Subject: Sampler for our TOC analyser

We sell carbon analysers to water laboratories, whose staff still change samples by hand. We need a bench-top carousel autosampler with random access, 48 places and two dip probes. Expect 80 a year.

It must hold forty open 40 ml vials (28 mm across, 95 high, mouth 17) and eight open, straight pots (37 across, 95 high, bore 35), 4 kg in all when full. The analyser draws from two places at a time. The pairs may be fixed, but any pair must be callable in any order, and dipped within 10 seconds of the last draw. The probes should reach within 15 mm of the container's underside. Staff lift the loaded tray out by hand, without tools. If the power fails, the probes must stay where they are.

Our bench gives 500 mm of width and 600 of depth, plugs included, under a shelf at 650. One unit may weigh 25 kg. Samples are acidified to pH 2. A spilt pot, say 100 ml, must not reach the electrics, and nothing in the sample's path may add noticeable carbon.

The analyser takes two PTFE lines, 1.6 mm outside and 0.8 inside, and talks RS-232 through a 9-pin socket. Mains is 110 V 60 Hz or 240 V 50 Hz through a C14 inlet, 60 W at most. IEC 61010-1 applies.

Works cost should stay near €1,600, with no more than €1,500 for tooling in total. The maker is a small sheet-metal and machining shop. One fitter builds each unit, and the press brake cannot close a deep, narrow box in one piece.

The designer's answer:

## What the probe has to hit

A vial's mouth is 17 mm and a probe 1.6 mm, so there is 7.7 mm all round. A vial stands in 29 mm holes of two rack plates that span 22 mm of its height. Its mouth, 57 mm higher, can lean 57/22 + 0.5 = 3.1 mm. I allow about 2 mm for all other play, an estimate to be tested. That leaves 2.6 mm.

Other load cases are 4 kg on the tray, a hand leaning 50 N on its rim, and the swing and lift drives running into their stops.

## Forty-eight places in 500 mm

| Choice | Option | Result |
|---|---|---|
| Places | One ring | 40 × 35 + 8 × 41 = 1,728 mm round, so a tray of about 590 mm: too wide |
| | Rectangular rack | Compact, but needs two long guided travels over open acid, and flexing wires |
| | **Two rings** | 386 mm tray, one rotation |
| Probe arm | Fixed | The tray must rise 17 mm off its spigot; vials then reach 294 mm and hit the guides at 292 |
| | Swing motor on the lift | Adds 0.225 kg and a moving lead |
| | **Swing and lift motors fixed** | A sleeve slides on a square shaft |
| Carousel drive | Motor direct | 0.26 N m, against the 0.43 that a full tray needs (below); one 1.8° step is 5.5 mm at radius 175 |
| | **50:1** | 2.5 N m rated, 0.11 mm a step |

The probes stand over vial rings at radii 140 and 175. Pots need 38 mm holes, which would overlap at that 35 mm spacing, so they sit at 130 and 171. The probes then dip off-centre, with 6.7 and 12.7 mm to the pots' walls. Each radial pair is one station, 24 in all.

## Turning a full tray

Payload and discs have 4 × 0.157² + 3.6 × 0.193²/2 = 0.166 kg m². Reaching 45°/s in 0.3 s takes 0.43 N m; the drive is rated at 2.5. A 10:1 gearbox and a 14-to-70-tooth belt leave the load at about 20 times the rotor's inertia. The belt alone would leave a hundred times that.

The spindle runs in two 6002 bearings, 59 mm apart. The leaning hand loads each with 50 × 193/59 = 164 N, against a static rating of about 2,850 N.

The tray drops over a coned 24.9 mm spigot, then onto a pin at radius 90. The spigot is at full diameter up to 188 mm and the pin's tip is at 184, so the tray is centred before it is turned to its place. Sixteen-millimetre feet leave room for fingers.

## One arm, two still motors

The shaft is 6 mm square bar with turned journals in three 625 bearings. A 4:1 belt gives 0.5 N m rated; arm and guide plate, under 0.2 kg and within 0.13 m of the axis, need less than 0.2 × 0.13² × 10.5 = 0.04 N m to reach 60°/s in 0.1 s. The shaft also carries a guide plate, whose PTFE bushes steady the probes. With the bar at its nominal size, play of 0.025 mm a side in the square lets the far probe move 0.025/2.7 × 77 = 0.7 mm; the bush allows 0.8. At the small end of h9, 5.97 mm, it would be 1.1, and the probe then leans on its bush.

At +75° the guide plate's edge stands 3.6 mm outside the tray, which then lifts out.

The lift belt moves a carriage on an 8 mm rod through 100 mm. Raised, the probes clear the vials by 15 mm; lowered, they end 10 mm above the tray's floor. A fork on the carriage holds the sleeve's collar and lets it turn.

Slide, arm and a 0.1 kg allowance weigh about 3.3 N. A sprung pad presses the rod with 14 N; with friction of 0.18 at pad and bushes it holds 2 × 14 × 0.18 = 5 N. A swing motor on the slide would raise the weight to 5.5 N, and it would sink. Going up takes 8.3 N of the drive's rated 20. Stalled against its stops, the lift presses a rubber buffer with 41 N, and the swing a 6 mm pin with 0.26 × 4/0.017 = 61 N. That bends the flag's 8 × 1 mm arm with 61 × 6.5/(8²/6) = 37 MPa; stainless 304 yields at about 205.

## Keeping acid out of the base

The cover is an upturned welded tub. The spindle housing rises 4 mm above its deck, sealed by an O-ring, and the platter hub's skirt overlaps it by 3 mm. One O-ring under the tower's foot encloses every hole there, its 2 mm cord squeezed to 1.5. A hood leads run-off past inlet, vents and serial socket. The floor is closed under the electrics.

Bare aluminium corrodes below about pH 4, so the tower's foot, the slinger and the spindle housing's collar carry two-pack epoxy paint. Bores, threads and the spine's seat are masked, as seats must stay true and the tower is earthed through its screws. The collar passes the drive deck's bore with only 0.06 mm of play, so it is painted once fitted, before its O-ring goes on.

## Pieces for eighty a year

The tooling limit rules out injection moulds and die castings.

| Pieces | Material | Process and what it asks |
|---|---|---|
| Cover, sides, hood | Steel DC01, 2 mm | Laser, fold (sides flat), weld, powder; 2 mm inside bends |
| Tower shell | Steel DC01, 2 mm | The same, in two halves and a cap, to suit the brake |
| Spine, motor plate, label plate | Steel DC01, 2 mm | Laser, powder; the spine folded |
| Floor pan, supply plate, brackets | Steel DC01, 2 mm | Laser, zinc; folded, except the supply plate |
| Drive deck | Aluminium 6061-T6, 8 mm | Laser, then milled seats |
| Platter | Aluminium 5052-H32, 8 mm | Laser, drill, anodise |
| Tray floor, racks | PET, 3 mm | Laser; floor reamed for the spigot |
| Tray posts, drag pad, sleeve | Acetal | Turn; sleeve also broached and milled |
| Spindle, swing shaft, tray pin | Stainless 303 | Turn; flats milled on the two shafts |
| Housing, wheel, hub, slinger, pillars, swing spacer | Aluminium 6061-T6 | Turn; wheel teeth milled, slinger broached; slinger and housing's collar painted |
| Tower foot and head, carriage, fork, clamp, arm, guide plate | Aluminium 6061-T6 | Mill, with rounded inside corners; arm and guide plate also broached; foot painted |
| Flags | Stainless 304, 1 mm | Laser; two of them folded |
| Probes, guide bushes | Stainless 316 tube, PTFE | Cut; turn |
| Stop tubes | Aluminium 6061-T6 | Saw from tube |
| Drag spring | Stainless 304, 0.6 mm wire | Coil |
| Label and its film | PET, 0.4 mm | Laser |
| Control and lamp boards | FR4 | Etch, place, solder |

Motors, belts, small pulleys, bearings, rod, sensors and the 24 V, 75 W supply are bought.

## Wires and lines

All motors and sensors stand still, so no wire flexes. Tower leads go down behind the spine and through the tower's foot. Live and neutral are tied at the inlet and clipped near the supply's covered terminals. Turning the tray by hand makes its motor a generator, so a diode clamps the 24 V rail. The two sample lines loop from the arm into the tower and leave through its back; they never enter the base.

## Building and opening it

The fitter builds the base in the upturned cover: drive deck, carousel drive and sensor. The tower is assembled aside, set on two dowels and screwed from below. Swing drive, supply and control board follow, and are wired in the open. The floor pan carries no wire and closes everything; removing it opens all the electrics in the base. Hub, platter, tray and probes come last.

## Check against the brief

| Target | Verdict |
|---|---|
| 48 places, two probes, any pair | Met in number and order; the least clearance, 1.6 mm in the inner pots, rests on estimated play and is to be tested |
| 10 s between draws | Met: 1.25 s up, 4 s half turn, 1.25 s down, about 7 s with ramps |
| Within 15 mm of the underside | Met: 10 mm |
| Loaded tray out by hand | Clearance met, arm parked; the loaded tray's sag in the hands, and their room in the guard's doorway, are to be tested |
| Probes stay without power | To be tested: depends on the pad's friction |
| 500 × 600 mm | Met: about 430 wide with the arm swung out, which leaves 70 for the guard; 498 deep, with 102 behind for plugs |
| Under 650 mm | Met: 560 |
| 25 kg | To be weighed with the guard: about 22 kg without it, which leaves 3 |
| PTFE lines, RS-232, C14, 110 or 240 V | Met: joiners for 1.6 mm line, DE-9 socket, 100–240 V supply |
| Samples at pH 2 | Not met yet: paint covers the tower's foot, the slinger and the spindle housing's collar, but the anodised pieces rely on their oxide, which dissolves below about pH 4, and the lift's pulley, idler and upper stop tube stay bare inside the tower, whose front is open; all these need an acid-proof coat or material, and the tray's blackened steel screws must be stainless |
| 60 W | To be tested: 24 V × 2 A at 85% is 56 W |
| 100 ml spill, IEC 61010-1 | Not met yet: the swing sensor, bare on the tower's foot behind the open front, needs a splash shield, and the spill is then to be tested; the standard's demand on moving parts is missed while a hand can reach the probes |
| No added carbon | To be tested: silicone joiners touch the sample where line meets probe |
| Cost and tooling | Not costed: pieces, fitting hours and tooling, guard included, are to be added up against €1,600 and €1,500; served by cut and folded sheet, no moulds, and counted steps in place of encoders |

Limits and open points:

- Lost steps stay unseen until the next homing, and enough of them can put a probe on a vial's rim or in the wrong vial. This is open: the carousel needs an encoder, or the buyer must say how often it may stop to home.
- After lean and play the inner pots leave 1.6 mm, so necked bottles do not suit them.
- A tray left off its pin stands tilted, its highest vial about 7 mm under the guides and its places out of line with the probes. Nothing senses this yet; a fixed sensor beside the tray must check its level over one turn before the lift may go down.

## Open probes

The mains switch, at the back, is the only stop, and a finger fits the 15 mm between vials and guides, where the lift can drive a 1.6 mm steel tube into it with up to 0.26/0.0064 = 41 N. Tray and arm need a guard with a door whose switch cuts power to the motors, ahead of the clamping diode; once it shuts, all axes must home, the lift first.

Still to be worked out are the guard's shape within 500 mm of width and 25 kg, a doorway for tray and hands, and the switch's place and wiring.

The model that follows has no guard, and no unit may be released without one.

design.py (build123d, millimetres) builds the pieces and their assembly, and ends with product, the parts list, where each made piece names the folder of its shop programs. Its other words: bodies: what moves as one, the first standing still; joins: how the copies of a body hold; joints: a tree, each at 0 in the pose drawn; holds_by: the pair that keeps a setting, or hand, or load; stops: copies that meet at the end of a range; loops: pins that close a linkage; couples: gears, screws, belts and cables; cables: drawn only; order: each copy with the way it comes from, and how far; show: about six seconds of the product at work; in_place: wound, tied or threaded where it sits; carries: the load of its use; yearly: how many are made in a year; spec: the ratings, loads, sizes and flows of such a product; drives: what moves each axis; tools: tool points with their payload. Part 1 of 3:

FILE: design.py
"""Random-access carousel autosampler for a TOC analyser: 48 places, two dip probes, three stepper axes."""

import math

from build123d import *


def polar(radius, angle):
    return (radius * math.cos(math.radians(angle)), radius * math.sin(math.radians(angle)))


def tan(angle):
    return math.tan(math.radians(angle))


def pitch_radius(teeth, pitch):
    return teeth * pitch / (2 * math.pi)


def centre_distance(belt_length, small, large):
    """Between two pulleys of these pitch radii."""
    half = (belt_length - math.pi * (small + large)) / 4
    return half + math.sqrt(half**2 - (large - small) ** 2 / 2)


# ---- Shop standards
SHEET, BEND = 2, 2  # folded steel: thickness, inside radius
SHIM = 1  # thickness and bend radius of the sensor flags
LEAD, BREAK = 0.5, 0.3  # lead-in chamfer of seats, spigots and shaft ends; of small holes and edges
PITCH = {3: 0.5, 4: 0.7, 5: 0.8}
CLEAR = {3: 3.4, 4: 4.5, 5: 5.5}
SINK = {4: 9, 5: 11.2}  # countersinks for ISO 10642
CLINCH_HOLE = {3: 4.2, 4: 5.4, 5: 6.4}
MILL_CORNER, BLEND = 5.5, 12  # least and generous radius of milled outlines
RUN_OUT = 3  # pitches drilled beyond a blind thread
REAM_STOCK, REAM_RUN_OUT = 0.2, 0.6
PRESS, SLIP = 0.02, 0.03  # reamed under or over a bought pin
K5 = 0.005  # a journal over its bearing's bore

# ---- Base
BASE_WIDTH, BASE_FRONT, FOOT_HEIGHT, DECK_TOP = 394, -243, 11, 147
BASE_BACK = 241
SLOPE_ANGLE, SLOPE_RUN = 49, 60
CREASE = DECK_TOP - SLOPE_RUN * tan(SLOPE_ANGLE)
FASCIA = Plane((0, BASE_FRONT + SLOPE_RUN / 2, (DECK_TOP + CREASE) / 2), (1, 0, 0), (0, *polar(1, 90 + SLOPE_ANGLE)))
WINDOW, WINDOW_CORNER = (353, 62), 18
LAMP_X, LAMP_PITCH, LAMP_SIZE = -138, 15, (10, 7)
LAMPS = [(LAMP_X, k * LAMP_PITCH) for k in (1, 0, -1)]  # power, ready, error
LABEL_FILM = 0.4
LABEL_PLATE = (380, 82)
FEET = [(x, y) for x in (-164, 164) for y in (-220, 217)]
FLOOR = FOOT_HEIGHT + SHEET
CHASSIS_LIP, CHASSIS_PLAY = 35, 0.3  # top of the chassis's low flanges; their room inside the cover
SIDE_SCREW_Y, SIDE_SCREW_Z = (-200, 0, 200), 25
DECK_STUDS = [polar(41, 45 + 90 * k) for k in range(4)]  # draw the drive deck up round the spindle's seal
VENT, VENT_PITCH, VENT_COUNT = (40, 4), 9, 9  # too narrow for a finger
# Air enters under the empty front of the base and leaves by the rear wall: under supply, inlet and boards the floor is closed (IEC 61010-1, 9.3.2)
FLOOR_VENTS, REAR_VENTS = [(x, -140) for x in (-55, 55)], (-70, 88)
DRIP_X, DRIP_Z, DRIP_DEPTH = (-182, 34), (96, 116), 14  # the hood over inlet, vents and serial socket

# ---- Electrics, all
SUPPLY_AT, SUPPLY_SIZE, SUPPLY_HOLES = (-140, 110), (97, 99, 30), [(0, -27.5), (0, 27.5)]
SUPPLY_PLATE_X, SUPPLY_PLATE_LENGTH, SUPPLY_PLATE_HOLES = (-50, 64), 110, [(57, -40), (57, 40)]  # from the supply's middle
TERMINAL_PITCH, TERMINAL_BLOCK, TERMINAL_FLOOR, TERMINAL_Z = 9.5, (8.5, 14, 12), 6, 12
TERMINAL_X = {name: 30 - k * TERMINAL_PITCH for k, name in enumerate(("L", "N", "earth", "minus", "plus"))}  # mains toward the inlet, 24 V toward the board
TERMINAL_MIDDLE, TERMINAL_ROW = TERMINAL_X["earth"], TERMINAL_X["L"] - TERMINAL_X["plus"] + TERMINAL_BLOCK[0]
TERMINAL_COVER, TERMINAL_BARB, TERMINAL_CATCH_Z = 1, 0.4, 10
MAINS_CORE, SUPPLY_CORE = 2.4, 2
# A screwed clip grips L and N so near their screws that neither reaches the 24 V terminals if it comes off
MAINS_CLIP, MAINS_CLIP_REACH, MAINS_CLIP_TAB = (8, 1), 9, (18, 76)  # width and wall; from its screw to its eye; the supply plate's tab
MAINS_CLIP_SCREW = (-(TERMINAL_X["L"] + TERMINAL_X["N"]) / 2 - MAINS_CLIP_REACH, 68)  # from the supply's middle
MAINS_TIE_AT, SUPPLY_TIE_AT = (-155, 197, 107), (-132, 175, 106)
INLET_AT, INLET_CUTOUT, INLET_PITCH = (-150, 80), (27.6, 47.6), 40  # IEC 60320 C14 module
SERIAL_AT, SERIAL_CUTOUT, SERIAL_PITCH = (10, 90), (20.5, 11.4), 25  # DE-9 mounted from behind, IEC 60807-3
EARTH_AT = (-125, 205)
STANDOFF, PCB, BOARD_CORNER = 8, 1.6, 2
BOARD_AT, BOARD_SIZE = (-18, 150), (130, 90)
BOARD_HOLES = [(x, y) for x in (-60, 0, 60) for y in (-40, 40)]
SOCKETS = {  # JST XH: ways, place on the control board
    "power": (2, (-44, 38)), "carousel motor": (4, (43, -38)), "swing motor": (4, (17, -38)), "lift motor": (4, (17, 38)),
    "carousel fork": (3, (-16, -38)), "swing fork": (3, (56, 22)), "lift fork": (3, (44, 38)),
    "lamps": (5, (-43, -38)), "serial": (3, (-16, 38)),
}
SOCKET_FLOOR, PLUG_TOP, PLUG_GRIP = 2, 10, 0.04
LAMP_BOARD = (44, 48)
LAMP_BOARD_HOLES = [(x, y) for x in (-16, 16) for y in (-18, 18)]
LAMP_SOCKET = (14, 0)
CLIP_BASE, CLIP_BORE = (16, 12, 1.2), 4.5

# ---- Carousel and tray
TRAY_DIAMETER, PLATE, POST_LENGTH, POST_DIAMETER = 386, 3, 16, 10
PLATTER_Z, PLATTER = 155, 8
PLATE_Z = [PLATTER_Z + PLATTER + POST_LENGTH + k * (POST_LENGTH + PLATE) for k in range(3)]
VIAL_HOLE, VIAL_RINGS, VIAL_COUNT, VIAL_PITCH = 29, (140, 175), 20, 14.3  # for 40 ml EPA vials, 28 x 95 with a mouth of 17
POT_HOLE, POT_RINGS, POT_COUNT, POT_PITCH = 38, (130, 171), 4, 18.5  # standards and rinse water, in open, straight pots, 37 x 95 with a bore of 35
FIRST_VIAL = 180 - VIAL_PITCH * (VIAL_COUNT - 1) / 2
POST_RINGS, POST_COUNT = (41, 181), 5
POSTS = [polar(r, (k + 0.5) * 360 / POST_COUNT) for r in POST_RINGS for k in range(POST_COUNT)]
SPIGOT, SPIGOT_PLAY, SPIGOT_TIP, SPIGOT_CONE, HUB_CIRCLE = 25, 0.1, 12, 8, 40
HUB_DOWEL, HUB_DOWEL_HOLE = 6, 6.3
# The tray's floor is on the spigot's full diameter before it meets the short, pointed pin
TRAY_PIN, TRAY_PIN_HOLE, TRAY_PIN_TIP, TRAY_PIN_CONE, TRAY_PIN_ENTRY = 8, 8.3, 3, 3, 5
TRAY_PIN_SEAT, TRAY_PIN_GRIP, TRAY_PIN_SHANK = 6, 0.03, 7.5  # the platter's hole; oversize and length of the pin's shank
TRAY_PIN_AT, TRAY_PIN_SLOT, RIM_NOTCH = (90, 0), 6, 3  # clear of the tray's feet at any turn
HUB_SCREWS = [polar(HUB_CIRCLE, k * 360 / POST_COUNT) for k in range(1, POST_COUNT)]
HUB_DIAMETER, HUB_Z, HUB_TOP, HUB_SKIRT, HUB_SET_Z = 98, 148, 196, 46, 170
HUB_BORE_TOP, HUB_COUNTERBORE = 181, (9, 8)

# ---- Drive deck and carousel drive, all
DECK, DECK_X, DECK_Y = 8, (-105, 193), (-105, 236)
DECK_Z = DECK_TOP - SHEET - DECK
PILLARS, PILLAR_DIAMETER, PILLAR_THREAD = [(-90, -90), (178, -90), (-80, 218), (125, 218)], 16, 14
BEARING_6002, BEARING_625 = (15, 32, 9), (5, 16, 5)
SWING_SEAT, SWING_JOURNAL = BEARING_625[1] - 0.01, BEARING_625[0] - 0.02  # N7 and f7: the shaft slides through the inner rings by hand
HOUSING_BODY, HOUSING_FLANGE, HOUSING_FLANGE_T, HOUSING_Z, HOUSING_TOP, HOUSING_LIP = 42, 69, 7, 73, 151, 27
HOUSING_PLAY, COLLAR_HOLE = 0.06, 42.6
HOUSING_SCREWS = [polar(28, 45 + 90 * k) for k in range(4)]
SEAL_CORD, SEAL_CHAMFER = 2.5, 3.5  # an O-ring is crushed by a fifth between housing, cover and this chamfer of the deck
LOWER_BEARING_Z, BEARING_SPAN = 76, 59
UPPER_FACE_Z = LOWER_BEARING_Z + BEARING_SPAN + BEARING_6002[2]
BORE_CLIP = (33.7, 1.3)  # groove of DIN 472 32
JOURNAL, JOURNAL_RELIEF, JOURNAL_RAMP = BEARING_6002[0] + K5, BEARING_6002[0] - 0.2, 0.5
WHEEL_BORE, HUB_BORE, SEAT_PLAY, SPINDLE_BODY, FLAT_DEPTH, FLAT_LENGTH = 12, 12, 0.02, 19, 1, 10
WHEEL_FLAT, HUB_FLAT = WHEEL_BORE / 2 - FLAT_DEPTH, HUB_BORE / 2 - FLAT_DEPTH
SPINDLE_Z, WHEEL_SEAT_Z, HUB_SEAT_Z, SPINDLE_TOP, SPINDLE_THREAD = 49, 72, 152, 180, 10
HTD = {"pitch": 5, "inside": 0.57, "back": 1.17, "groove": 3.1, "depth": 2.15, "flare": 6, "tip": 0.5, "width": 9}  # HTD 5M, ISO 13050
GT2 = {"pitch": 2, "inside": 0.25, "back": 0.38, "groove": 1.2, "depth": 0.75, "width": 6}
CAROUSEL_TEETH, CAROUSEL_BELT = (14, 70), 450
CAROUSEL_MOTOR = (centre_distance(CAROUSEL_BELT, *(pitch_radius(n, HTD["pitch"]) for n in CAROUSEL_TEETH)), 0)
WHEEL_DIAMETER = 2 * (pitch_radius(CAROUSEL_TEETH[1], HTD["pitch"]) - HTD["inside"])
WHEEL_FACE, WHEEL_HUB, WHEEL_SET_Z = 11, 30, 66
WHEEL_FLAG_HOLES, WHEEL_FLAG_RADIUS, WHEEL_FLAG_TURN = [(27, 0), (39, 0)], 51, 120
WHEEL_FLAG_WIDTH, WHEEL_FLAG_HEIGHT = 8, 10
WHEEL_FLAG_SCREWS = [polar(x, WHEEL_FLAG_TURN) for x, _ in WHEEL_FLAG_HOLES]
WHEEL_HOLES, WHEEL_HOLE = [polar(40, 60 + 120 * k) for k in range(3)], 6.6  # bolt the wheel down while its teeth are cut
NEMA17 = {"side": 42.3, "length": 34, "gearbox": 0, "holes": 31, "pilot": 22, "shaft": 5, "reach": 24}
GEARED = {**NEMA17, "length": 70, "gearbox": 36, "shaft": 8}  # 10:1, so that the full tray is 20 times the rotor's inertia
MOTOR_THREAD = 4.5  # M3 in the motors' faces
SHAFT_FLAT = 0.5  # depth of the flat on motor shafts and the swing journal
CAROUSEL_BRACKET = {"length": 62, "inside": 76, "depth": 74}
SWING_BRACKET = {"length": 46, "inside": 52, "depth": 25}
BRACKET_FOOT, BRACKET_SLOT_IN, BRACKET_SLOT_END, BELT_TAKE_UP = 18, 10.5, 12, 5
FORK_HOLES, FORK_BASE = (-9.5, 9.5), 3.2  # slotted optical switch
SENSOR_AT = (-WHEEL_FLAG_RADIUS, 0)
SENSOR_BRACKET = {"length": 32, "depth": 62, "foot": -53, "web": -13, "toe": 7}  # the last three: y from the sensor
SENSOR_SLOTS, SENSOR_TAKE_UP = [(x, -45) for x in (-8, 8)], 3  # a driver reaches them past wheel and belt

# ---- Tower: x and y from the swing axis, heights from the bench
SWING_RADIUS, SWING_BEARING = 217, 39  # where the swing axis stands, seen from the carousel's
SWING_AT = polar(SWING_RADIUS, SWING_BEARING)
ARM_TURN, TRAY_TURN = SWING_BEARING + 180, SWING_BEARING + FIRST_VIAL
SWING_RANGE, STROKE = (-5, 75), 100
TOWER_LEFT, TOWER_RIGHT, TOWER_FRONT, TOWER_MOUTH, TOWER_SPLAY, TOWER_TOP, CAP_SLOPE = -27, 47, -3, 25, 6, 560, 5
TOWER_BACK, TOWER_LEFT_FRONT = 98, 4
TOWER_REAR_RIGHT = TOWER_RIGHT - (TOWER_BACK - TOWER_FRONT) * tan(TOWER_SPLAY)
TOWER_PLAN = [(TOWER_MOUTH, TOWER_FRONT), (TOWER_RIGHT, TOWER_FRONT), (TOWER_REAR_RIGHT, TOWER_BACK), (TOWER_LEFT, TOWER_BACK), (TOWER_LEFT, TOWER_LEFT_FRONT)]
CAP = Plane((0, TOWER_BACK, TOWER_TOP - SHEET), (1, 0, 0), (0, *polar(1, 90 + CAP_SLOPE)))
CAP_GAP = 0.2  # root gap of the cap's weld
TOWER_SEAM = 4  # the shell is too deep for the brake in one piece: a weld runs down its back
SHELL_Z = DECK_TOP + 0.5  # the shell hangs on the foot, clear of the cover
FOOT_Z, FOOT_TOP, FOOT_STEP, FOOT_PLAY = DECK_TOP, 167, 156, 0.5  # the foot stands on the cover, with only paint between
FOOT_NOSE = [(TOWER_LEFT + SHEET, 0), (5, -37), (21, -37)]
NOSE_SCREW, REAR_SCREWS = (10, -26), [(x, 85) for x in (-14, 14)]  # ahead of the shaft, with its head clear of the swing pulley; under the step
TOWER_SCREWS, TOWER_THREAD = [NOSE_SCREW, (-14, 43), (12, 43), *REAR_SCREWS], 11.5
TOWER_DOWELS, TOWER_DOWEL, DOWEL_DEPTH = [(-14, 66), (10, 22)], 4, 6
# One O-ring runs round all the holes under the tower, squeezed by a quarter in a groove of the foot
FOOT_SEAL_CORNERS, FOOT_SEAL_MARGIN, FOOT_SEAL_CORD, FOOT_GROOVE = [NOSE_SCREW, *REAR_SCREWS[::-1], (-14, 4)], 7, 2, (2.7, 1.5)
CABLE_WAY, CABLE_WAY_D, CABLE_WAY_CLEAR, WIRE_WAY_D = (0, 80), 16, 17, 11  # they pass the motor's and the sensors' plugs
SPINE_NOTCH_X, SPINE_NOTCH_TOP = 9, 174  # passes the swing sensor's plug
SPINE_Y, SPINE_X, SPINE_DEPTH, SPINE_TOP = 54, (-24, 35.5), 20, 546
SPINE_SCREW_X, SPINE_SCREW_Z, SPINE_THREAD = (-6, 25), 162, 9.5
SHELL_SCREW_X, SHELL_SCREW_Z, SHELL_THREAD = (-8, 25), 152, 7.5
SHELL_SIDE_SCREW = (14, 157)  # y, z in the left wall: it takes a push on the tower's top
SPACERS = [(-9, 399), (-9, 438), (17, 364)]  # x, z on the spine
SPINE_HOLES = [(4, 366), (-12, 530)]  # x, z; they stand open
LINE_EXITS, GROMMET_HOLE = [(-9, 364), (22, 255)], 6.5  # through the spine and the tower's back
LEAD_EXIT = (18, 531)  # the lift sensor's lead goes through the spine here
SQUARE, SQUARE_CORNER, SQUARE_PLAY = 6, 0.3, 0.05  # key steel DIN 6880, h9, with its corners as sold; the seats are sharp
SQUARE_SHOULDER, SQUARE_MOUTH, DIMPLE = 6.5, 7.5, 2.6  # lead-in cones of the bar and of its seats; seat of a cone point
SHAFT_Z, FOOT_BEARING_Z, SHAFT_TOP, END_PLAY = 119, (149, FOOT_TOP - BEARING_625[2]), 509, 0.2
SWING_SPACER = (13, BEARING_625[1] - 0.1, FOOT_BEARING_Z[1] - FOOT_BEARING_Z[0] - BEARING_625[2])
JOURNAL_FLAT_Z, BEARING_RELIEF = 123, 12
SWING_TEETH, SWING_BELT, SWING_PULLEY_TOP = (16, 64), 280, 136
SWING_SPAN = centre_distance(SWING_BELT, *(pitch_radius(n, GT2["pitch"]) for n in SWING_TEETH))
SWING_MOTOR = (SWING_AT[0] - SWING_SPAN, SWING_AT[1])
SLINGER_DIAMETER, SLINGER_Z, SLINGER_LENGTH, SLINGER_HOLES = 21, 167.5, 14, [(-7.5, 0), (7.5, 0)]
VANE_TURN, VANE_RADIUS, VANE_WIDTH, VANE_DROP, VANE_HOLE = 70, 24, 8, 11, 9
STOP_PIN, STOP_CIRCLE, STOP_DEPTH, STOP_SPARE = 6, 17, 10, 2
STOP_ASIDE = math.degrees(math.asin((VANE_WIDTH + STOP_PIN) / 2 / STOP_CIRCLE)) + STOP_SPARE
STOP_PINS = [polar(STOP_CIRCLE, VANE_TURN + SWING_RANGE[0] - STOP_ASIDE), polar(STOP_CIRCLE, VANE_TURN + SWING_RANGE[1] + STOP_ASIDE)]
HEAD_Z, HEAD, HEAD_NOSE, HEAD_RIGHT = 503, 14, 13, 34
HEAD_WIRE_WAY, FORK_THREAD = (11.5, 38), 6.5

# ---- Lift
ROD_AT, ROD, ROD_Z, ROD_LENGTH = (25, 34), 8, 155, 360
BELT_AT, LIFT_TEETH, LIFT_BELT, IDLER_Z = (9, 48), 20, 600, 480
LIFT_RADIUS = pitch_radius(LIFT_TEETH, GT2["pitch"])
LIFT_MOTOR_Z = IDLER_Z - centre_distance(LIFT_BELT, LIFT_RADIUS, LIFT_RADIUS)
MOTOR_PLATE_WIDTH, MOTOR_PLATE_TOP, MOTOR_PLATE_SLOTS = 42, 41, [(-12, 32), (12, 32)]  # from the lift motor's axis
PULLEY_WAY, SCREW_HEAD_WAY = 19, 6.4  # slots in the spine
CARRIAGE_X, CARRIAGE_Y = (BELT_AT[0] + LIFT_RADIUS + GT2["back"], 34), (22, 51)
CARRIAGE_Z, CARRIAGE_LENGTH, SLIDE_BUSH = 384, 76, (10, 10)
CARRIAGE_SCREW_Y, CARRIAGE_THREAD = (26, 41.5), 8.5
LIFT_FLAG_SCREW_Z, LIFT_FLAG_Z, LIFT_FLAG_WIDTH = (437, 446), (432, 498), 8
LIFT_FORK_AT = (CARRIAGE_X[0] - SHIM / 2, 24.5)
BUFFER, STOP_TUBE = (13, 6), (9, 12)
BUFFER_Z = (CARRIAGE_Z - STROKE - BUFFER[1], CARRIAGE_Z + CARRIAGE_LENGTH)
STOP_TUBE_Z = [(FOOT_TOP, BUFFER_Z[0]), (BUFFER_Z[1] + BUFFER[1], HEAD_Z)]
DRAG_Z, DRAG_THREAD, DRAG_PAD, DRAG_SCREW = 440, 5, (4.1, 3.5), 4
DRAG_SPRING = {"wire": 0.6, "outer": 4, "active_coils": 5, "free_length": 8, "fitted_length": CARRIAGE_Y[1] - ROD_AT[1] - ROD / 2 - DRAG_PAD[1] - DRAG_SCREW}
SLEEVE_Z, SLEEVE_COLLAR, SLEEVE_COLLAR_LENGTH, SLEEVE_BODY = 416, 21, 13, 17
SLEEVE_SQUARE, SLEEVE_BORE, SLEEVE_TIP = 30, 8.6, 11
ARM_SQUARE, ARM_CORNER, SLEEVE_NECK, DOG_HOLE = 12, 2, 11.9, 2.3  # the arm's seat on the sleeve
FORK_LIP, FORK_PLAY, FORK_FLANGE, FORK_LEFT, FORK_BACK, FORK_MOUTH, FORK_NOTCH = 2, 0.2, 7, -11, 15, -25, 10
FORK_Z, FORK_HEIGHT = SLEEVE_Z - FORK_LIP, SLEEVE_COLLAR_LENGTH + FORK_PLAY + 2 * FORK_LIP
FORK_GROOVE, FORK_THROAT, BELT_BAND = SLEEVE_COLLAR + 0.6, SLEEVE_BODY + 1, GT2["inside"] + GT2["back"]
FORK_STAGGER, FORK_DOWEL, FORK_DOWEL_DEPTH = 4.5, 3, 5  # screws on one diagonal, dowels on the other
FORK_SCREWS, FORK_DOWELS = ([(y, FORK_Z + FORK_HEIGHT / 2 + k * way * FORK_STAGGER) for y, k in zip(CARRIAGE_SCREW_Y, (1, -1))] for way in (1, -1))
CLAMP_Z, CLAMP_HEIGHT, CLAMP_THICK, CLAMP_FRONT = 398, 15, 6, 37.5
CLAMP_Y, CLAMP_GROOVES, CLAMP_GROOVE = BELT_AT[1] - 3.3, 7, (1.2, 0.8)  # grips seven teeth of the lift belt
CLAMP_SCREWS = [(CARRIAGE_SCREW_Y[1], CLAMP_Z + CLAMP_HEIGHT / 2 + z) for z in (-4, 4)]
CARRIAGE_SCREWS = FORK_SCREWS + CLAMP_SCREWS + [(CARRIAGE_SCREW_Y[0], z) for z in LIFT_FLAG_SCREW_Z]
ARM_Z, ARM_HEIGHT, ARM_WIDTH, ARM_ROOT, ARM_TIP = 484, 16, 12, 20, 122
PROBES = [(SWING_RADIUS - ring, 0) for ring in VIAL_RINGS]
PROBE, PROBE_BORE, PROBE_LENGTH, PROBE_HOLE = 1.6, 0.8, 225, 1.7
JOINER_Z, JOINER = 509, (4.5, 16)
GUIDE_Z, GUIDE, GUIDE_WIDTH, GUIDE_TIP, GUIDE_NECK, GUIDE_FLARE = 305, 6, 26, 121, 19, (25, 37)
GUIDE_TAIL, GUIDE_TAIL_TURN = 13.5, 138
BUSH_BODY, BUSH_DROP, BUSH_FLANGE, BUSH_NIPPLE, BUSH_LEVELS = 21, 19, 25, 5.5, (3, 7, 12)
BUSH_PLAY, BUSH_BORE, BUSH_RECESS, BUSH_CLIP = 0.06, 3.2, (12, 16), (20, 1.3)  # the bore clears the sleeve's play; groove of DIN 471 21
PROBE_TIP_Z = GUIDE_Z + GUIDE - BUSH_DROP
DIMPLE_Z = (SLINGER_Z + SLINGER_LENGTH / 2, GUIDE_Z + GUIDE / 2)  # set the heights of slinger and guide plate

UP, DOWN = (Align.CENTER, Align.CENTER, Align.MIN), (Align.CENTER, Align.CENTER, Align.MAX)
X, Y, Z = Vector(1, 0, 0), Vector(0, 1, 0), Vector(0, 0, 1)


# ---- Features


def at(point, way=Z, across=None):
    """A place whose z axis points along way."""
    return Location(Plane(point, across or (X if abs(way.X) < 0.9 else Y), way))


def bore(diameter, depth, lead=0):
    """A hole from the current places down, with a lead-in."""
    Cylinder(diameter / 2, depth, align=DOWN, mode=Mode.SUBTRACT)
    if lead:
        Cone(diameter / 2, diameter / 2 + lead, lead, align=DOWN, mode=Mode.SUBTRACT)


def tapped(size, depth):
    """A blind thread and its drilled run-out."""
    bore(size, depth)
    bore(size - PITCH[size], depth + RUN_OUT * PITCH[size])


def reamed(diameter, depth, lead):
    """A blind seat; the drill runs on a little beyond the reamer."""
    bore(diameter, depth, lead)
    bore(round(diameter - REAM_STOCK, 1), depth + REAM_RUN_OUT)


def turned(profile):
    """A half section for revolving about z, from (diameter, z) corners."""
    with BuildSketch(Plane.XZ) as half:
        Polygon(*[(d / 2, z) for d, z in profile], align=None)
    return half.sketch


def folded(path, thickness=SHEET, radius=BEND):
    """The section of a folded sheet: path is one face, and the metal lies to its left."""
    ways = [(Vector(b) - Vector(a)).normalized() for a, b in zip(path, path[1:])]
    lefts = [Vector(-way.Y, way.X) for way in ways]
    mitres = [lefts[0], *((a + b) / (1 + a.dot(b)) for a, b in zip(lefts, lefts[1:])), lefts[-1]]
    far = [tuple(Vector(point) + mitre * thickness)[:2] for point, mitre in zip(path, mitres)]
    with BuildSketch() as section:
        Polygon(*path, *far[::-1], align=None)
        for k in range(1, len(path) - 1):
            radii = (radius + thickness, radius) if ways[k - 1].cross(ways[k]).Z > 0 else (radius, radius + thickness)
            for corner, size in zip((path[k], far[k]), radii):
                fillet(section.vertices().sort_by_distance((*corner, 0))[0], size)
    return section.sketch


def round_corners(sketch, corners, radius):
    for corner in corners:
        fillet(sketch.vertices().sort_by_distance((*corner, 0))[0], radius)


def square_hole(depth, size=SQUARE + SQUARE_PLAY, corner=0):
    """A broached seat, from z = 0 up."""
    with BuildSketch() as seat:
        Rectangle(size, size)
        if corner:
            fillet(seat.vertices(), corner)
    extrude(seat.sketch, depth, mode=Mode.SUBTRACT)


def countersink(diameter):
    """A cone of 90 degrees from the current places down."""
    Cone(0, diameter / 2, diameter / 2, align=DOWN, mode=Mode.SUBTRACT)


def square_pattern(pitch):
    return [(x * pitch / 2, y * pitch / 2) for x in (-1, 1) for y in (-1, 1)]


def shifted(points, origin):
    return [(origin[0] + x, origin[1] + y) for x, y in points]


def bracket_slots(size):
    x, y = size["length"] / 2 - BRACKET_SLOT_END, size["inside"] / 2 + SHEET + BRACKET_SLOT_IN
    return [(i * x, j * y) for i in (-1, 1) for j in (-1, 1)]


def vents():
    with BuildSketch() as slots, GridLocations(VENT_PITCH, 0, VENT_COUNT, 1):
        SlotOverall(*VENT, rotation=90)
    return slots.sketch


def tower_openings():
    """In the cover, from the swing axis."""
    with BuildSketch() as holes:
        for places, diameter in ((TOWER_SCREWS, CLEAR[5] + 0.5), (TOWER_DOWELS, TOWER_DOWEL + 1), ([(0, 0)], BEARING_RELIEF), ([CABLE_WAY], CABLE_WAY_CLEAR)):
            with Locations(places):
                Circle(diameter / 2)
    return holes.sketch


BRACKET_SCREWS = shifted(bracket_slots(CAROUSEL_BRACKET), CAROUSEL_MOTOR) + shifted(bracket_slots(SWING_BRACKET), SWING_MOTOR)
BOARD_POSTS = shifted([(y, x) for x, y in BOARD_HOLES], BOARD_AT)
SUPPLY_PLATE_SCREWS = shifted(SUPPLY_PLATE_HOLES, SUPPLY_AT)
SENSOR_BRACKET_SCREWS = shifted(SENSOR_SLOTS, SENSOR_AT)
FOOT_FORK_SCREWS = [polar(VANE_RADIUS + r, VANE_TURN) for r in FORK_HOLES]
HEAD_FORK_SCREWS = [(LIFT_FORK_AT[0] + x, LIFT_FORK_AT[1]) for x in FORK_HOLES]


# ---- Base


COVER_PATH = [(BASE_BACK, FOOT_HEIGHT), (BASE_BACK, DECK_TOP), (BASE_FRONT + SLOPE_RUN, DECK_TOP), (BASE_FRONT, CREASE), (BASE_FRONT, FOOT_HEIGHT)]


def make_cover():
    """Rear wall, deck, sloping fascia and front from one blank; with its sides welded in, it is a tub that sheds spills."""
    with BuildPart() as cover:
        extrude(Plane.YZ * folded(COVER_PATH), BASE_WIDTH / 2, both=True)
        with BuildSketch(FASCIA):
            RectangleRounded(*WINDOW, WINDOW_CORNER)
        extrude(amount=-SHEET, mode=Mode.SUBTRACT)
        with BuildSketch(Plane.XY.offset(DECK_TOP)):
            Circle(COLLAR_HOLE / 2)
            with Locations(*DECK_STUDS, EARTH_AT):
                Circle(4 / 2)
            with Locations(SWING_AT):
                add(tower_openings())
        extrude(amount=-SHEET, mode=Mode.SUBTRACT)
        with BuildSketch(Plane.XZ.offset(-BASE_BACK)):
            with Locations(INLET_AT):
                RectangleRounded(*INLET_CUTOUT, 1)
                with GridLocations(INLET_PITCH, 0, 2, 1):
                    Circle(CLINCH_HOLE[3] / 2)
            with Locations(SERIAL_AT):
                RectangleRounded(*SERIAL_CUTOUT, 2)
                SlotCenterToCenter(SERIAL_PITCH, 3.2)
            with Locations(REAR_VENTS):
                add(vents())
        extrude(amount=SHEET, mode=Mode.SUBTRACT)
    return cover.part


def make_cover_side():
    """Lies flush in the cover's end; x is the product's y, and y its height."""
    (back, _), _, brow, crease, _ = COVER_PATH
    corners = [
        (crease[0] + SHEET, crease[1] - SHEET * tan((90 - SLOPE_ANGLE) / 2)),
        (brow[0] + SHEET * tan(SLOPE_ANGLE / 2), DECK_TOP - SHEET),
        (back - SHEET, DECK_TOP - SHEET),
    ]
    with BuildPart() as side:
        with BuildSketch() as outline:
            Polygon((BASE_FRONT + SHEET, FOOT_HEIGHT), (back - SHEET, FOOT_HEIGHT), *corners[::-1], align=None)
            round_corners(outline, corners, BEND)
            with Locations([(y, SIDE_SCREW_Z) for y in SIDE_SCREW_Y]):
                Circle(CLEAR[4] / 2 + 0.5, mode=Mode.SUBTRACT)
        extrude(amount=SHEET)
    return side.part


def make_drip_hood():
    # Leads what runs down the rear wall past its openings
    (left, right), (low, high) = DRIP_X, DRIP_Z
    with BuildPart() as hood:
        extrude(Plane.XZ * folded([(right, low), (right, high), (left, high), (left, low)]), DRIP_DEPTH, dir=Y)
    return hood.part


def make_chassis():
    # The floor pan closes the cover last of all, and carries no wire
    inset, fold = SHEET + CHASSIS_PLAY, BEND + SHEET
    half, front, back = BASE_WIDTH / 2 - inset, BASE_FRONT + inset, BASE_BACK - inset
    with BuildPart() as chassis:
        pan = folded([(-half, CHASSIS_LIP), (-half, FOOT_HEIGHT), (half, FOOT_HEIGHT), (half, CHASSIS_LIP)])
        extrude(Plane.XZ.offset(fold - back) * pan, back - front - 2 * fold, dir=-Y)
        extrude(Plane.YZ * folded([(front, CHASSIS_LIP), (front, FOOT_HEIGHT), (back, FOOT_HEIGHT), (back, CHASSIS_LIP)]), half - fold, both=True)
        with BuildSketch(Plane.XY.offset(FOOT_HEIGHT)):
            for places, diameter in ((FEET, CLINCH_HOLE[4]), (PILLARS, CLEAR[5])):
                with Locations(places):
                    Circle(diameter / 2)
            with Locations(FLOOR_VENTS):
                add(vents())
        extrude(amount=SHEET, mode=Mode.SUBTRACT)
        with Locations([at((0, y, SIDE_SCREW_Z), X) for y in SIDE_SCREW_Y]):
            Hole(CLINCH_HOLE[4] / 2)
    return chassis.part


def make_supply_plate():
    # Hangs the power supply under the drive deck, and roofs it; its tab carries the mains clip
    (left, right), (tab_width, tab_end) = SUPPLY_PLATE_X, MAINS_CLIP_TAB
    with BuildPart() as plate:
        with BuildSketch() as outline:
            with Locations(((left + right) / 2, 0)):
                Rectangle(right - left, SUPPLY_PLATE_LENGTH)
            with Locations((MAINS_CLIP_SCREW[0], 0)):
                Rectangle(tab_width, tab_end, align=(Align.CENTER, Align.MIN))
            fillet(outline.vertices(), 3)
            for places, diameter in ((SUPPLY_HOLES, CLEAR[3]), (SUPPLY_PLATE_HOLES, CLEAR[4]), ([MAINS_CLIP_SCREW], CLINCH_HOLE[3])):
                with Locations(places):
                    Circle(diameter / 2, mode=Mode.SUBTRACT)
        extrude(amount=SHEET)
    return plate.part


def lamp_windows():
    with BuildSketch() as windows:
        with Locations(LAMPS):
            RectangleRounded(LAMP_SIZE[0] + 0.6, LAMP_SIZE[1] + 0.6, 0.5)
    return windows.sketch


def make_label_plate():
    """Closes the fascia's window from behind, and carries the lamp board."""
    with BuildPart() as plate:
        with BuildSketch():
            RectangleRounded(*LABEL_PLATE, 3)
            add(lamp_windows(), mode=Mode.SUBTRACT)
            with Locations(shifted(LAMP_BOARD_HOLES, LAMPS[1])):
                Circle(CLINCH_HOLE[3] / 2, mode=Mode.SUBTRACT)
        extrude(amount=SHEET)
    return plate.part


def make_label_film():
    # Clear and unbroken: it seals the lamps' windows and the standoffs' holes under the label
    with BuildPart() as film:
        with BuildSketch():
            RectangleRounded(WINDOW[0] - 1, WINDOW[1] - 1, WINDOW_CORNER - 0.5)
        extrude(amount=LABEL_FILM)
    return film.part


def make_label():
    with BuildPart() as label:
        add(make_label_film())
        extrude(lamp_windows(), LABEL_FILM, mode=Mode.SUBTRACT)
    return label.part


def make_board(size, holes):
    with BuildPart() as board:
        with BuildSketch():
            RectangleRounded(*size, BOARD_CORNER)
            with Locations(holes):
                Circle(1.6, mode=Mode.SUBTRACT)
        extrude(amount=PCB)
    return board.part


def make_control_board():
    return make_board(BOARD_SIZE, BOARD_HOLES)


def make_lamp_board():
    return make_board(LAMP_BOARD, LAMP_BOARD_HOLES)


def make_drive_deck():
    # Holds the carousel's and the tower's axes at their distance
    with BuildPart() as deck:
        with BuildSketch():
            with Locations((sum(DECK_X) / 2, sum(DECK_Y) / 2)):
                RectangleRounded(DECK_X[1] - DECK_X[0], DECK_Y[1] - DECK_Y[0], 6)
        extrude(amount=DECK)
        with Locations((0, 0, DECK)):
            for places, diameter in (
                (BRACKET_SCREWS + SENSOR_BRACKET_SCREWS + SUPPLY_PLATE_SCREWS, 4), (BOARD_POSTS, 3), (HOUSING_SCREWS, 5), (DECK_STUDS, CLEAR[4]),
                (shifted(TOWER_SCREWS, SWING_AT), CLEAR[5]), ([SWING_AT], BEARING_RELIEF), (shifted([CABLE_WAY], SWING_AT), CABLE_WAY_CLEAR),
            ):
                with Locations(places):
                    bore(diameter, DECK)
            with Locations(PILLARS):
                bore(CLEAR[5], DECK, (SINK[5] - CLEAR[5]) / 2)
            with Locations(shifted(TOWER_DOWELS, SWING_AT)):
                bore(TOWER_DOWEL - PRESS, DECK, BREAK)
            bore(HOUSING_BODY, DECK, SEAL_CHAMFER)
    return deck.part


PILLAR_LENGTH = DECK_Z - FLOOR


def make_pillar():
    with BuildPart() as pillar:
        Cylinder(PILLAR_DIAMETER / 2, PILLAR_LENGTH, align=UP)
        chamfer(pillar.edges().filter_by(GeomType.CIRCLE), LEAD)
        with Locations(at((0, 0, PILLAR_LENGTH)), at((0, 0, 0), -Z)):
            tapped(5, PILLAR_THREAD)
    return pillar.part


def make_motor_bracket(size):
    # A hat that hangs under the deck; its slots set the belt's tension
    leg, depth = size["inside"] / 2 + SHEET, size["depth"]
    path = [(-leg - BRACKET_FOOT, -SHEET), (-leg, -SHEET), (-leg, -depth), (leg, -depth), (leg, -SHEET), (leg + BRACKET_FOOT, -SHEET)]
    with BuildPart() as bracket:
        extrude(Plane.YZ * folded(path), size["length"] / 2, both=True)
        with BuildSketch():
            Circle(NEMA17["pilot"] / 2 + 0.15)
            with Locations(square_pattern(NEMA17["holes"])):
                Circle(CLEAR[3] / 2)
            with Locations(bracket_slots(size)):
                SlotCenterToCenter(BELT_TAKE_UP, CLEAR[4])
        extrude(amount=-depth, mode=Mode.SUBTRACT)
    return bracket.part


def make_carousel_bracket():
    return make_motor_bracket(CAROUSEL_BRACKET)


def make_swing_bracket():
    return make_motor_bracket(SWING_BRACKET)


def make_sensor_bracket():
    # Brings the carousel's home sensor down to the wheel; its slots centre the sensor's gap on the flag
    length, depth, foot, web, toe = (SENSOR_BRACKET[size] for size in ("length", "depth", "foot", "web", "toe"))
    with BuildPart() as bracket:
        extrude(Plane.YZ * folded([(foot, -SHEET), (web, -SHEET), (web, -depth), (toe, -depth)]), length / 2, both=True)
        with BuildSketch():
            with Locations(SENSOR_SLOTS):
                SlotCenterToCenter(SENSOR_TAKE_UP, CLEAR[4])
            with Locations([(x, 0) for x in FORK_HOLES]):
                Circle(CLINCH_HOLE[3] / 2)
        extrude(amount=-depth, mode=Mode.SUBTRACT)
    return bracket.part


# ---- Carousel


def rims(part, *circles):
    """The round edges at these (diameter, z)."""
    return [e for e in part.edges().filter_by(GeomType.CIRCLE) for d, z in circles if abs(e.radius - d / 2) < 1e-3 and abs(e.arc_center.Z - z) < 1e-3]


def make_spindle_housing():
    # Both bearings slide into one bore; the top stands above the cover as a collar, sealed to it by an O-ring
    top, flange = HOUSING_TOP - HOUSING_Z, DECK_Z - HOUSING_Z
    pilot, seat = HOUSING_BODY - HOUSING_PLAY, BEARING_6002[1]
    with BuildPart() as housing:
        Cylinder(pilot / 2, top, align=UP)
        with Locations((0, 0, flange)):
            Cylinder(HOUSING_FLANGE / 2, HOUSING_FLANGE_T, align=DOWN)
        with Locations((0, 0, top)):
            bore(HOUSING_LIP, top)
            bore(seat, HOUSING_TOP - LOWER_BEARING_Z, LEAD)
        with Locations((0, 0, UPPER_FACE_Z - HOUSING_Z + BORE_CLIP[1])):
            bore(*BORE_CLIP)
        chamfer(rims(housing, (pilot, 0), (pilot, top), (HOUSING_FLANGE, flange)), LEAD)
        with Locations([(*p, flange) for p in HOUSING_SCREWS]):
            bore(CLEAR[5], HOUSING_FLANGE_T)
    return housing.part


def spindle_end(bore_size, end, shoulder, bearing):
    """(diameter, height above the spindle's foot) from one end to the body: seat, relief, ramp and journal."""
    inward = math.copysign(1, bearing - end)
    seat, face = bore_size - SEAT_PLAY, bearing + inward * BEARING_6002[2]
    return [(d, z - SPINDLE_Z) for d, z in (
        (seat - 2 * LEAD, end), (seat, end + inward * LEAD), (seat, shoulder), (JOURNAL_RELIEF, shoulder),
        (JOURNAL_RELIEF, bearing - inward * JOURNAL_RAMP), (JOURNAL, bearing), (JOURNAL, face), (SPINDLE_BODY, face),
    )]


SPINDLE_ENDS = spindle_end(WHEEL_BORE, SPINDLE_Z, WHEEL_SEAT_Z, LOWER_BEARING_Z), spindle_end(HUB_BORE, SPINDLE_TOP, HUB_SEAT_Z, UPPER_FACE_Z)


def make_spindle():
    # Each bearing is pressed on from its own end, against the body's shoulder
    top = SPINDLE_TOP - SPINDLE_Z
    with BuildPart() as spindle:
        revolve(turned([(0, 0), *SPINDLE_ENDS[0], *SPINDLE_ENDS[1][::-1], (0, top)]), Axis.Z)
        with Locations((WHEEL_FLAT, 0, WHEEL_SET_Z - SPINDLE_Z), (HUB_FLAT, 0, HUB_SET_Z - SPINDLE_Z)):
            Box(HUB_BORE, HUB_BORE, FLAT_LENGTH, align=(Align.MIN, Align.CENTER, Align.CENTER), mode=Mode.SUBTRACT)
        with Locations((0, 0, top)):
            tapped(5, SPINDLE_THREAD)
    return spindle.part


def toothed(teeth, belt):
    """The section of a bought timing pulley; its grooves are plain slots"""
    tip = pitch_radius(teeth, belt["pitch"]) - belt["inside"]
    with BuildSketch() as wheel:
        Circle(tip)
        with PolarLocations(tip, teeth):
            SlotOverall(2 * belt["depth"], belt["groove"], mode=Mode.SUBTRACT)
    return wheel.sketch


def wheel_teeth():
    """HTD 5M: round bottoms, flared flanks and rounded tips."""
    rim, bottom = WHEEL_DIAMETER / 2, HTD["groove"] / 2
    root = polar(bottom, 90 + HTD["flare"])
    mouth = shifted([polar(HTD["depth"], HTD["flare"])], root)[0]
    with BuildSketch() as groove:
        Circle(bottom)
        Polygon((root[0], -root[1]), (mouth[0], -mouth[1]), mouth, root, align=None)
    with BuildSketch() as wheel:
        Circle(rim)
        with PolarLocations(rim - HTD["depth"] + bottom, CAROUSEL_TEETH[1]):
            add(groove.sketch, mode=Mode.SUBTRACT)
        fillet(wheel.vertices().filter_by(lambda v: math.hypot(v.X, v.Y) > rim - 0.01), HTD["tip"])
    return wheel.sketch


def make_carousel_wheel():
    # The small pulley's flanges track the belt, so this one has none
    top = WHEEL_SEAT_Z - SPINDLE_Z
    with BuildPart() as wheel:
        extrude(wheel_teeth(), WHEEL_FACE)
        Cylinder(WHEEL_HUB / 2, top, align=UP)
        chamfer(rims(wheel, (WHEEL_HUB, top)), LEAD)
        with Locations((0, 0, top)):
            bore(WHEEL_BORE, top, LEAD)
        with Locations(at((WHEEL_HUB / 2, 0, WHEEL_SET_Z - SPINDLE_Z), X)):
            bore(5, WHEEL_HUB / 2)
        with Locations(WHEEL_FLAG_SCREWS):
            Hole(3 / 2)
        with Locations(WHEEL_HOLES):
            Hole(WHEEL_HOLE / 2)
    return wheel.part


def make_carousel_flag():
    # Passes the home sensor once a turn; it is screwed to the wheel on the bench
    outside = WHEEL_FLAG_RADIUS + SHIM / 2
    with BuildPart() as flag:
        extrude(Plane.XZ * folded([(WHEEL_FLAG_HOLES[0][0] - 6, 0), (outside, 0), (outside, WHEEL_FLAG_HEIGHT)], SHIM, SHIM), WHEEL_FLAG_WIDTH / 2, both=True)
        with BuildSketch(), Locations(WHEEL_FLAG_HOLES):
            Circle(CLEAR[3] / 2)
        extrude(amount=SHIM, mode=Mode.SUBTRACT)
    return flag.part


def make_platter_hub():
    # Its skirt overlaps the housing's collar; its spigot centres the platter, and the cone finds the tray from 6 aside
    seat, flange, bore_top, top = (z - HUB_Z for z in (HUB_SEAT_Z, PLATTER_Z, HUB_BORE_TOP, HUB_TOP))
    spigot = SPIGOT - SPIGOT_PLAY
    with BuildPart() as hub:
        revolve(turned([
            (0, bore_top), (HUB_BORE, bore_top), (HUB_BORE, seat), (HUB_SKIRT, seat), (HUB_SKIRT, 0), (HUB_DIAMETER, 0), (HUB_DIAMETER, flange),
            (spigot, flange), (spigot, top - SPIGOT_CONE), (SPIGOT_TIP, top), (0, top),
        ]), Axis.Z)
        chamfer(rims(hub, (HUB_BORE, seat)), BREAK)
        chamfer(rims(hub, (HUB_DIAMETER, flange)), LEAD)
        with Locations((0, 0, top)):
            bore(*HUB_COUNTERBORE)
            bore(CLEAR[5], top - bore_top)
        with Locations([(*p, flange) for p in HUB_SCREWS]):
            bore(4, flange)
        with Locations((HUB_CIRCLE, 0, flange)):
            bore(HUB_DOWEL - PRESS, flange, BREAK)
        with Locations(at((-SPIGOT / 2, 0, HUB_SET_Z - HUB_Z), -X)):
            bore(4, SPIGOT / 2)
    return hub.part


def notched_disc():
    # The notches of platter and tray floor stand in line when the tray's slot is over its pin
    with BuildSketch() as disc:
        Circle(TRAY_DIAMETER / 2)
        with Locations((TRAY_DIAMETER / 2, 0)):
            RegularPolygon(RIM_NOTCH, 4, mode=Mode.SUBTRACT)
    return disc.sketch


def make_platter():
    with BuildPart() as platter:
        extrude(notched_disc(), PLATTER)
        with Locations(at((0, 0, 0), -Z)):
            bore(SPIGOT, PLATTER, LEAD)
        with Locations(at((HUB_CIRCLE, 0, 0), -Z)):
            bore(HUB_DOWEL_HOLE, PLATTER, LEAD)
        with Locations((*TRAY_PIN_AT, PLATTER)):
            bore(TRAY_PIN_SEAT, PLATTER, BREAK)
        with Locations([(*p, PLATTER) for p in HUB_SCREWS]):
            bore(CLEAR[4], PLATTER, (SINK[4] - CLEAR[4]) / 2)
    return platter.part


def make_tray_pin():
    # Pressed into the platter down to its shoulder; its cone finds the tray's slot from 2.6 aside
    shank, top = TRAY_PIN_SEAT + TRAY_PIN_GRIP, POST_LENGTH + TRAY_PIN_ENTRY
    with BuildPart() as pin:
        revolve(turned([
            (0, -TRAY_PIN_SHANK), (shank, -TRAY_PIN_SHANK), (shank, 0), (TRAY_PIN, 0), (TRAY_PIN, top - TRAY_PIN_CONE), (TRAY_PIN_TIP, top), (0, top),
        ]), Axis.Z)
        chamfer(rims(pin, (shank, -TRAY_PIN_SHANK)), LEAD)
    return pin.part


def make_rack_plate():
    with BuildPart() as plate:
        with BuildSketch():
            Circle(TRAY_DIAMETER / 2)
            with Locations([polar(r, FIRST_VIAL + k * VIAL_PITCH) for r in VIAL_RINGS for k in range(VIAL_COUNT)]):
                Circle(VIAL_HOLE / 2, mode=Mode.SUBTRACT)
            with Locations([polar(r, (k - (POT_COUNT - 1) / 2) * POT_PITCH) for r in POT_RINGS for k in range(POT_COUNT)]):
                Circle(POT_HOLE / 2, mode=Mode.SUBTRACT)
            with Locations(POSTS):
                Circle(CLEAR[3] / 2, mode=Mode.SUBTRACT)
        extrude(amount=PLATE)
    return plate.part


def make_tray_floor():
    """The tray is carried by this plate: its feet leave room for the fingers."""
    with BuildPart() as floor:
        extrude(notched_disc(), PLATE)
        with Locations(POSTS):
            Hole(CLEAR[3] / 2)
        with Locations(at((0, 0, 0), -Z)):
            bore(SPIGOT, PLATE, LEAD)
        with BuildSketch(), Locations(TRAY_PIN_AT):
            SlotCenterToCenter(TRAY_PIN_SLOT, TRAY_PIN_HOLE)
        extrude(amount=PLATE, mode=Mode.SUBTRACT)
    return floor.part


def make_post(hole):
    with BuildPart() as post:
        Cylinder(POST_DIAMETER / 2, POST_LENGTH, align=UP)
        chamfer(rims(post, (POST_DIAMETER, POST_LENGTH)), BREAK)
        Hole(hole / 2)
    return post.part


def make_tray_spacer():
    return make_post(CLEAR[3])


def make_tray_foot():
    return make_post(3)


# ---- Tower


def make_tower_half(path):
    with BuildPart() as shell:
        extrude(Plane.XY.offset(SHELL_Z) * folded(path), TOWER_TOP - SHELL_Z, dir=Z)
        split(bisect_by=CAP.offset(-CAP_GAP), keep=Keep.BOTTOM)
        for places, diameter in ((SPACERS, CLEAR[4]), ([(x, SHELL_SCREW_Z) for x in SHELL_SCREW_X], CLEAR[3]), (LINE_EXITS, GROMMET_HOLE)):
            with Locations([at((x, TOWER_BACK, z), Y) for x, z in places]):
                bore(diameter, SHEET)
        with Locations(at((TOWER_LEFT, *SHELL_SIDE_SCREW), -X)):
            bore(CLEAR[4] + 0.5, SHEET)
    return shell.part


def make_tower_right():
    return make_tower_half([*TOWER_PLAN[:3], (TOWER_SEAM, TOWER_BACK)])


def make_tower_left():
    return make_tower_half([(TOWER_SEAM, TOWER_BACK), *TOWER_PLAN[3:]])


def make_tower_cap():
    with BuildPart() as cap:
        with BuildSketch() as plan:
            Polygon(*[(x, (y - TOWER_BACK) / math.cos(math.radians(CAP_SLOPE))) for x, y in TOWER_PLAN], align=None)
            fillet(plan.vertices().filter_by(lambda v: v.X > TOWER_MOUTH + 1 or v.Y > -1), BEND + SHEET)
        extrude(amount=SHEET)
    return cap.part


def foot_plan():
    inset = SHEET + FOOT_PLAY
    front, back = TOWER_FRONT + inset, TOWER_BACK - SHEET
    right = [(TOWER_RIGHT - inset - (y - TOWER_FRONT) * tan(TOWER_SPLAY), y) for y in (front, back)]
    with BuildSketch() as plan:
        Polygon((TOWER_LEFT + SHEET, back), *FOOT_NOSE, (FOOT_NOSE[-1][0], front), *right, align=None)
        fillet(plan.vertices(), MILL_CORNER)
    return plan.sketch


def foot_seal_plan(aside=0):
    """What the middle of the foot's O-ring encloses, or a line that far outside it."""
    with BuildSketch() as plan:
        Polygon(*FOOT_SEAL_CORNERS, align=None)
        offset(amount=FOOT_SEAL_MARGIN + aside)
    return plan.sketch


def make_swing_spacer():
    # Between the outer rings in the tower's foot
    inside, outside, height = SWING_SPACER
    with BuildPart() as spacer:
        Cylinder(outside / 2, height, align=UP)
        chamfer(spacer.edges().filter_by(GeomType.CIRCLE), BREAK)
        Hole(inside / 2)
    return spacer.part

def make_tower_foot():
    # Its two bearings take the swing belt's pull off the square shaft; it carries guide rod and spine
    top, step = FOOT_TOP - FOOT_Z, FOOT_STEP - FOOT_Z
    left, back = TOWER_LEFT + SHEET, TOWER_BACK - SHEET
    with BuildPart() as foot:
        extrude(foot_plan(), top)
        with BuildSketch():
            add(foot_seal_plan(FOOT_GROOVE[0] / 2))
            add(foot_seal_plan(-FOOT_GROOVE[0] / 2), mode=Mode.SUBTRACT)
        extrude(amount=FOOT_GROOVE[1], mode=Mode.SUBTRACT)
        with Locations((0, SPINE_Y, step)):
            Box(4 * TOWER_RIGHT, TOWER_BACK, top, align=(Align.CENTER, Align.MIN, Align.MIN), mode=Mode.SUBTRACT)
        with Locations((0, 0, top)):
            bore(SWING_SEAT, FOOT_TOP - FOOT_BEARING_Z[0], LEAD)
            bore(BEARING_RELIEF, top)
            with Locations(ROD_AT):
                reamed(ROD + SLIP, FOOT_TOP - ROD_Z, LEAD)
            with Locations(STOP_PINS):
                reamed(STOP_PIN - PRESS, STOP_DEPTH, BREAK)
            with Locations(FOOT_FORK_SCREWS):
                tapped(3, FORK_THREAD)
            with Locations(CABLE_WAY):
                bore(CABLE_WAY_D, top)
        with Locations([at((*p, 0), -Z) for p in TOWER_SCREWS]):
            tapped(5, TOWER_THREAD)
        with Locations([at((*p, 0), -Z) for p in TOWER_DOWELS]):
            reamed(TOWER_DOWEL + SLIP, DOWEL_DEPTH, BREAK)
        with Locations([at((x, SPINE_Y, SPINE_SCREW_Z - FOOT_Z), Y) for x in SPINE_SCREW_X]):
            tapped(4, SPINE_THREAD)
        with Locations([at((x, back, SHELL_SCREW_Z - FOOT_Z), Y) for x in SHELL_SCREW_X]):
            tapped(3, SHELL_THREAD)
        with Locations(at((left, SHELL_SIDE_SCREW[0], SHELL_SIDE_SCREW[1] - FOOT_Z), -X)):
            tapped(4, SHELL_THREAD)
    return foot.part


def make_spine():
    """The tower's backbone: the lift runs in front of it, motor and wires lie behind."""
    rear = SPINE_Y + SPINE_DEPTH
    with BuildPart() as spine:
        channel = folded([(SPINE_X[0], rear), (SPINE_X[0], SPINE_Y), (SPINE_X[1], SPINE_Y), (SPINE_X[1], rear)])
        extrude(Plane.XY.offset(FOOT_STEP) * channel, SPINE_TOP - FOOT_STEP, dir=Z)
        with BuildSketch(Plane.XZ.offset(-SPINE_Y)):
            with Locations((BELT_AT[0], LIFT_MOTOR_Z)):
                SlotCenterToCenter(BELT_TAKE_UP, PULLEY_WAY, rotation=90)
                with Locations(square_pattern(NEMA17["holes"])):
                    SlotCenterToCenter(BELT_TAKE_UP, SCREW_HEAD_WAY, rotation=90)
                with Locations(MOTOR_PLATE_SLOTS):
                    Circle(CLINCH_HOLE[4] / 2)
            with Locations((BELT_AT[0], IDLER_Z)):
                Circle(CLINCH_HOLE[5] / 2)
            with Locations(SPACERS + [(x, z) for x in SPINE_SCREW_X for z in (SPINE_SCREW_Z, HEAD_Z + HEAD / 2)]):
                Circle(CLEAR[4] / 2)
            for places, diameter in ((LINE_EXITS, GROMMET_HOLE), ([LEAD_EXIT], WIRE_WAY_D), ([(ROD_AT[0], DRAG_Z)], CLEAR[5]), (SPINE_HOLES, CLEAR[3])):
                with Locations(places):
                    Circle(diameter / 2)
            with Locations((SPINE_NOTCH_X, FOOT_STEP)):
                RectangleRounded(WIRE_WAY_D, 2 * (SPINE_NOTCH_TOP - FOOT_STEP), 2)
        extrude(amount=-SHEET, mode=Mode.SUBTRACT)
    return spine.part


def make_motor_plate():
    # Slides on the spine's back to tension the lift belt
    with BuildPart() as plate:
        with BuildSketch():
            with Locations((0, MOTOR_PLATE_TOP)):
                RectangleRounded(MOTOR_PLATE_WIDTH, MOTOR_PLATE_TOP + MOTOR_PLATE_WIDTH / 2, 3, align=(Align.CENTER, Align.MAX))
            Circle(NEMA17["pilot"] / 2 + 0.15, mode=Mode.SUBTRACT)
            with Locations(square_pattern(NEMA17["holes"])):
                Circle(CLEAR[3] / 2, mode=Mode.SUBTRACT)
            with Locations(MOTOR_PLATE_SLOTS):
                SlotCenterToCenter(BELT_TAKE_UP, CLEAR[4], rotation=90, mode=Mode.SUBTRACT)
        extrude(amount=SHEET)
    return plate.part


def make_tower_head():
    """Holds the tops of shaft and rod, and the lift's sensor."""
    nose = polar(HEAD_NOSE, -45)
    corners = [(HEAD_RIGHT, nose[1] + HEAD_RIGHT - nose[0]), (HEAD_RIGHT, SPINE_Y), (-HEAD_NOSE, SPINE_Y)]
    with BuildPart() as head:
        with BuildSketch() as plan:
            Polygon(nose, *corners, (-HEAD_NOSE, 0), align=None)
            Circle(HEAD_NOSE)
            round_corners(plan, corners, 2)
        extrude(amount=HEAD)
        with Locations(at((0, 0, 0), -Z)):
            bore(SWING_SEAT, BEARING_625[2], LEAD)
            bore(BEARING_RELIEF, HEAD)
        with Locations(at((*ROD_AT, 0), -Z)):
            bore(ROD + SLIP, HEAD, LEAD)
        with Locations([at((*p, 0), -Z) for p in HEAD_FORK_SCREWS]):
            tapped(3, FORK_THREAD)
        with Locations(HEAD_WIRE_WAY):
            Hole(WIRE_WAY_D / 2)
        with Locations([at((x, SPINE_Y, HEAD / 2), Y) for x in SPINE_SCREW_X]):
            tapped(4, SPINE_THREAD)
        with Locations(at((HEAD_RIGHT, ROD_AT[1], HEAD / 2), X)):
            bore(4, HEAD_RIGHT - ROD_AT[0])
    return head.part


def make_swing_shaft():
    """A square bar: it swings the sleeve and leaves it free to slide."""
    lower, upper, top = (z - SHAFT_Z for z in (FOOT_TOP, HEAD_Z - END_PLAY, SHAFT_TOP))
    journal, cone = SWING_JOURNAL, SQUARE - SQUARE_SHOULDER / 2
    with BuildPart() as shaft:
        with BuildSketch():
            RectangleRounded(SQUARE, SQUARE, SQUARE_CORNER)
        extrude(amount=top)
        revolve(turned([
            (0, 0), (journal, 0), (journal, lower), (SQUARE_SHOULDER, lower), (2 * SQUARE, lower + cone),
            (2 * SQUARE, upper - cone), (SQUARE_SHOULDER, upper), (journal, upper), (journal, top), (0, top),
        ]), Axis.Z, mode=Mode.INTERSECT)
        chamfer(rims(shaft, (journal, 0), (journal, top)), LEAD)
        with Locations((journal / 2 - SHAFT_FLAT, 0, 0)):
            Box(journal, journal, 2 * (JOURNAL_FLAT_Z - SHAFT_Z), align=(Align.MIN, Align.CENTER, Align.MIN), mode=Mode.SUBTRACT)
        with Locations([at((0, -SQUARE / 2, z - SHAFT_Z), -Y) for z in DIMPLE_Z]):
            countersink(DIMPLE)
    return shaft.part


def make_slinger():
    # Roofs the foot's bearings against drips, and carries the swing's flag
    with BuildPart() as slinger:
        Cylinder(SLINGER_DIAMETER / 2, SLINGER_LENGTH, align=UP)
        chamfer(rims(slinger, (SLINGER_DIAMETER, SLINGER_LENGTH)), BREAK)
        square_hole(SLINGER_LENGTH)
        with Locations((0, 0, SLINGER_LENGTH)):
            countersink(SQUARE_MOUTH)
        with Locations([(*p, SLINGER_LENGTH) for p in SLINGER_HOLES]):
            tapped(3, FORK_THREAD)
        with Locations(at((0, -SLINGER_DIAMETER / 2, SLINGER_LENGTH / 2), -Y)):
            bore(3, SLINGER_DIAMETER / 2)
    return slinger.part


def make_swing_flag():
    # Darkens the home sensor while the probes stand over their rings
    outside = VANE_RADIUS + SHIM / 2
    with BuildPart() as flag:
        extrude(Plane.XZ * folded([(outside, SHIM - VANE_DROP), (outside, SHIM), (0, SHIM)], SHIM, SHIM), VANE_WIDTH / 2, both=True)
        Cylinder(SLINGER_DIAMETER / 2 + 1, SHIM, align=UP)
        Hole(VANE_HOLE / 2)
        with Locations([polar(x, ARM_TURN - VANE_TURN) for x, _ in SLINGER_HOLES]):
            Hole(CLEAR[3] / 2)
    return flag.part
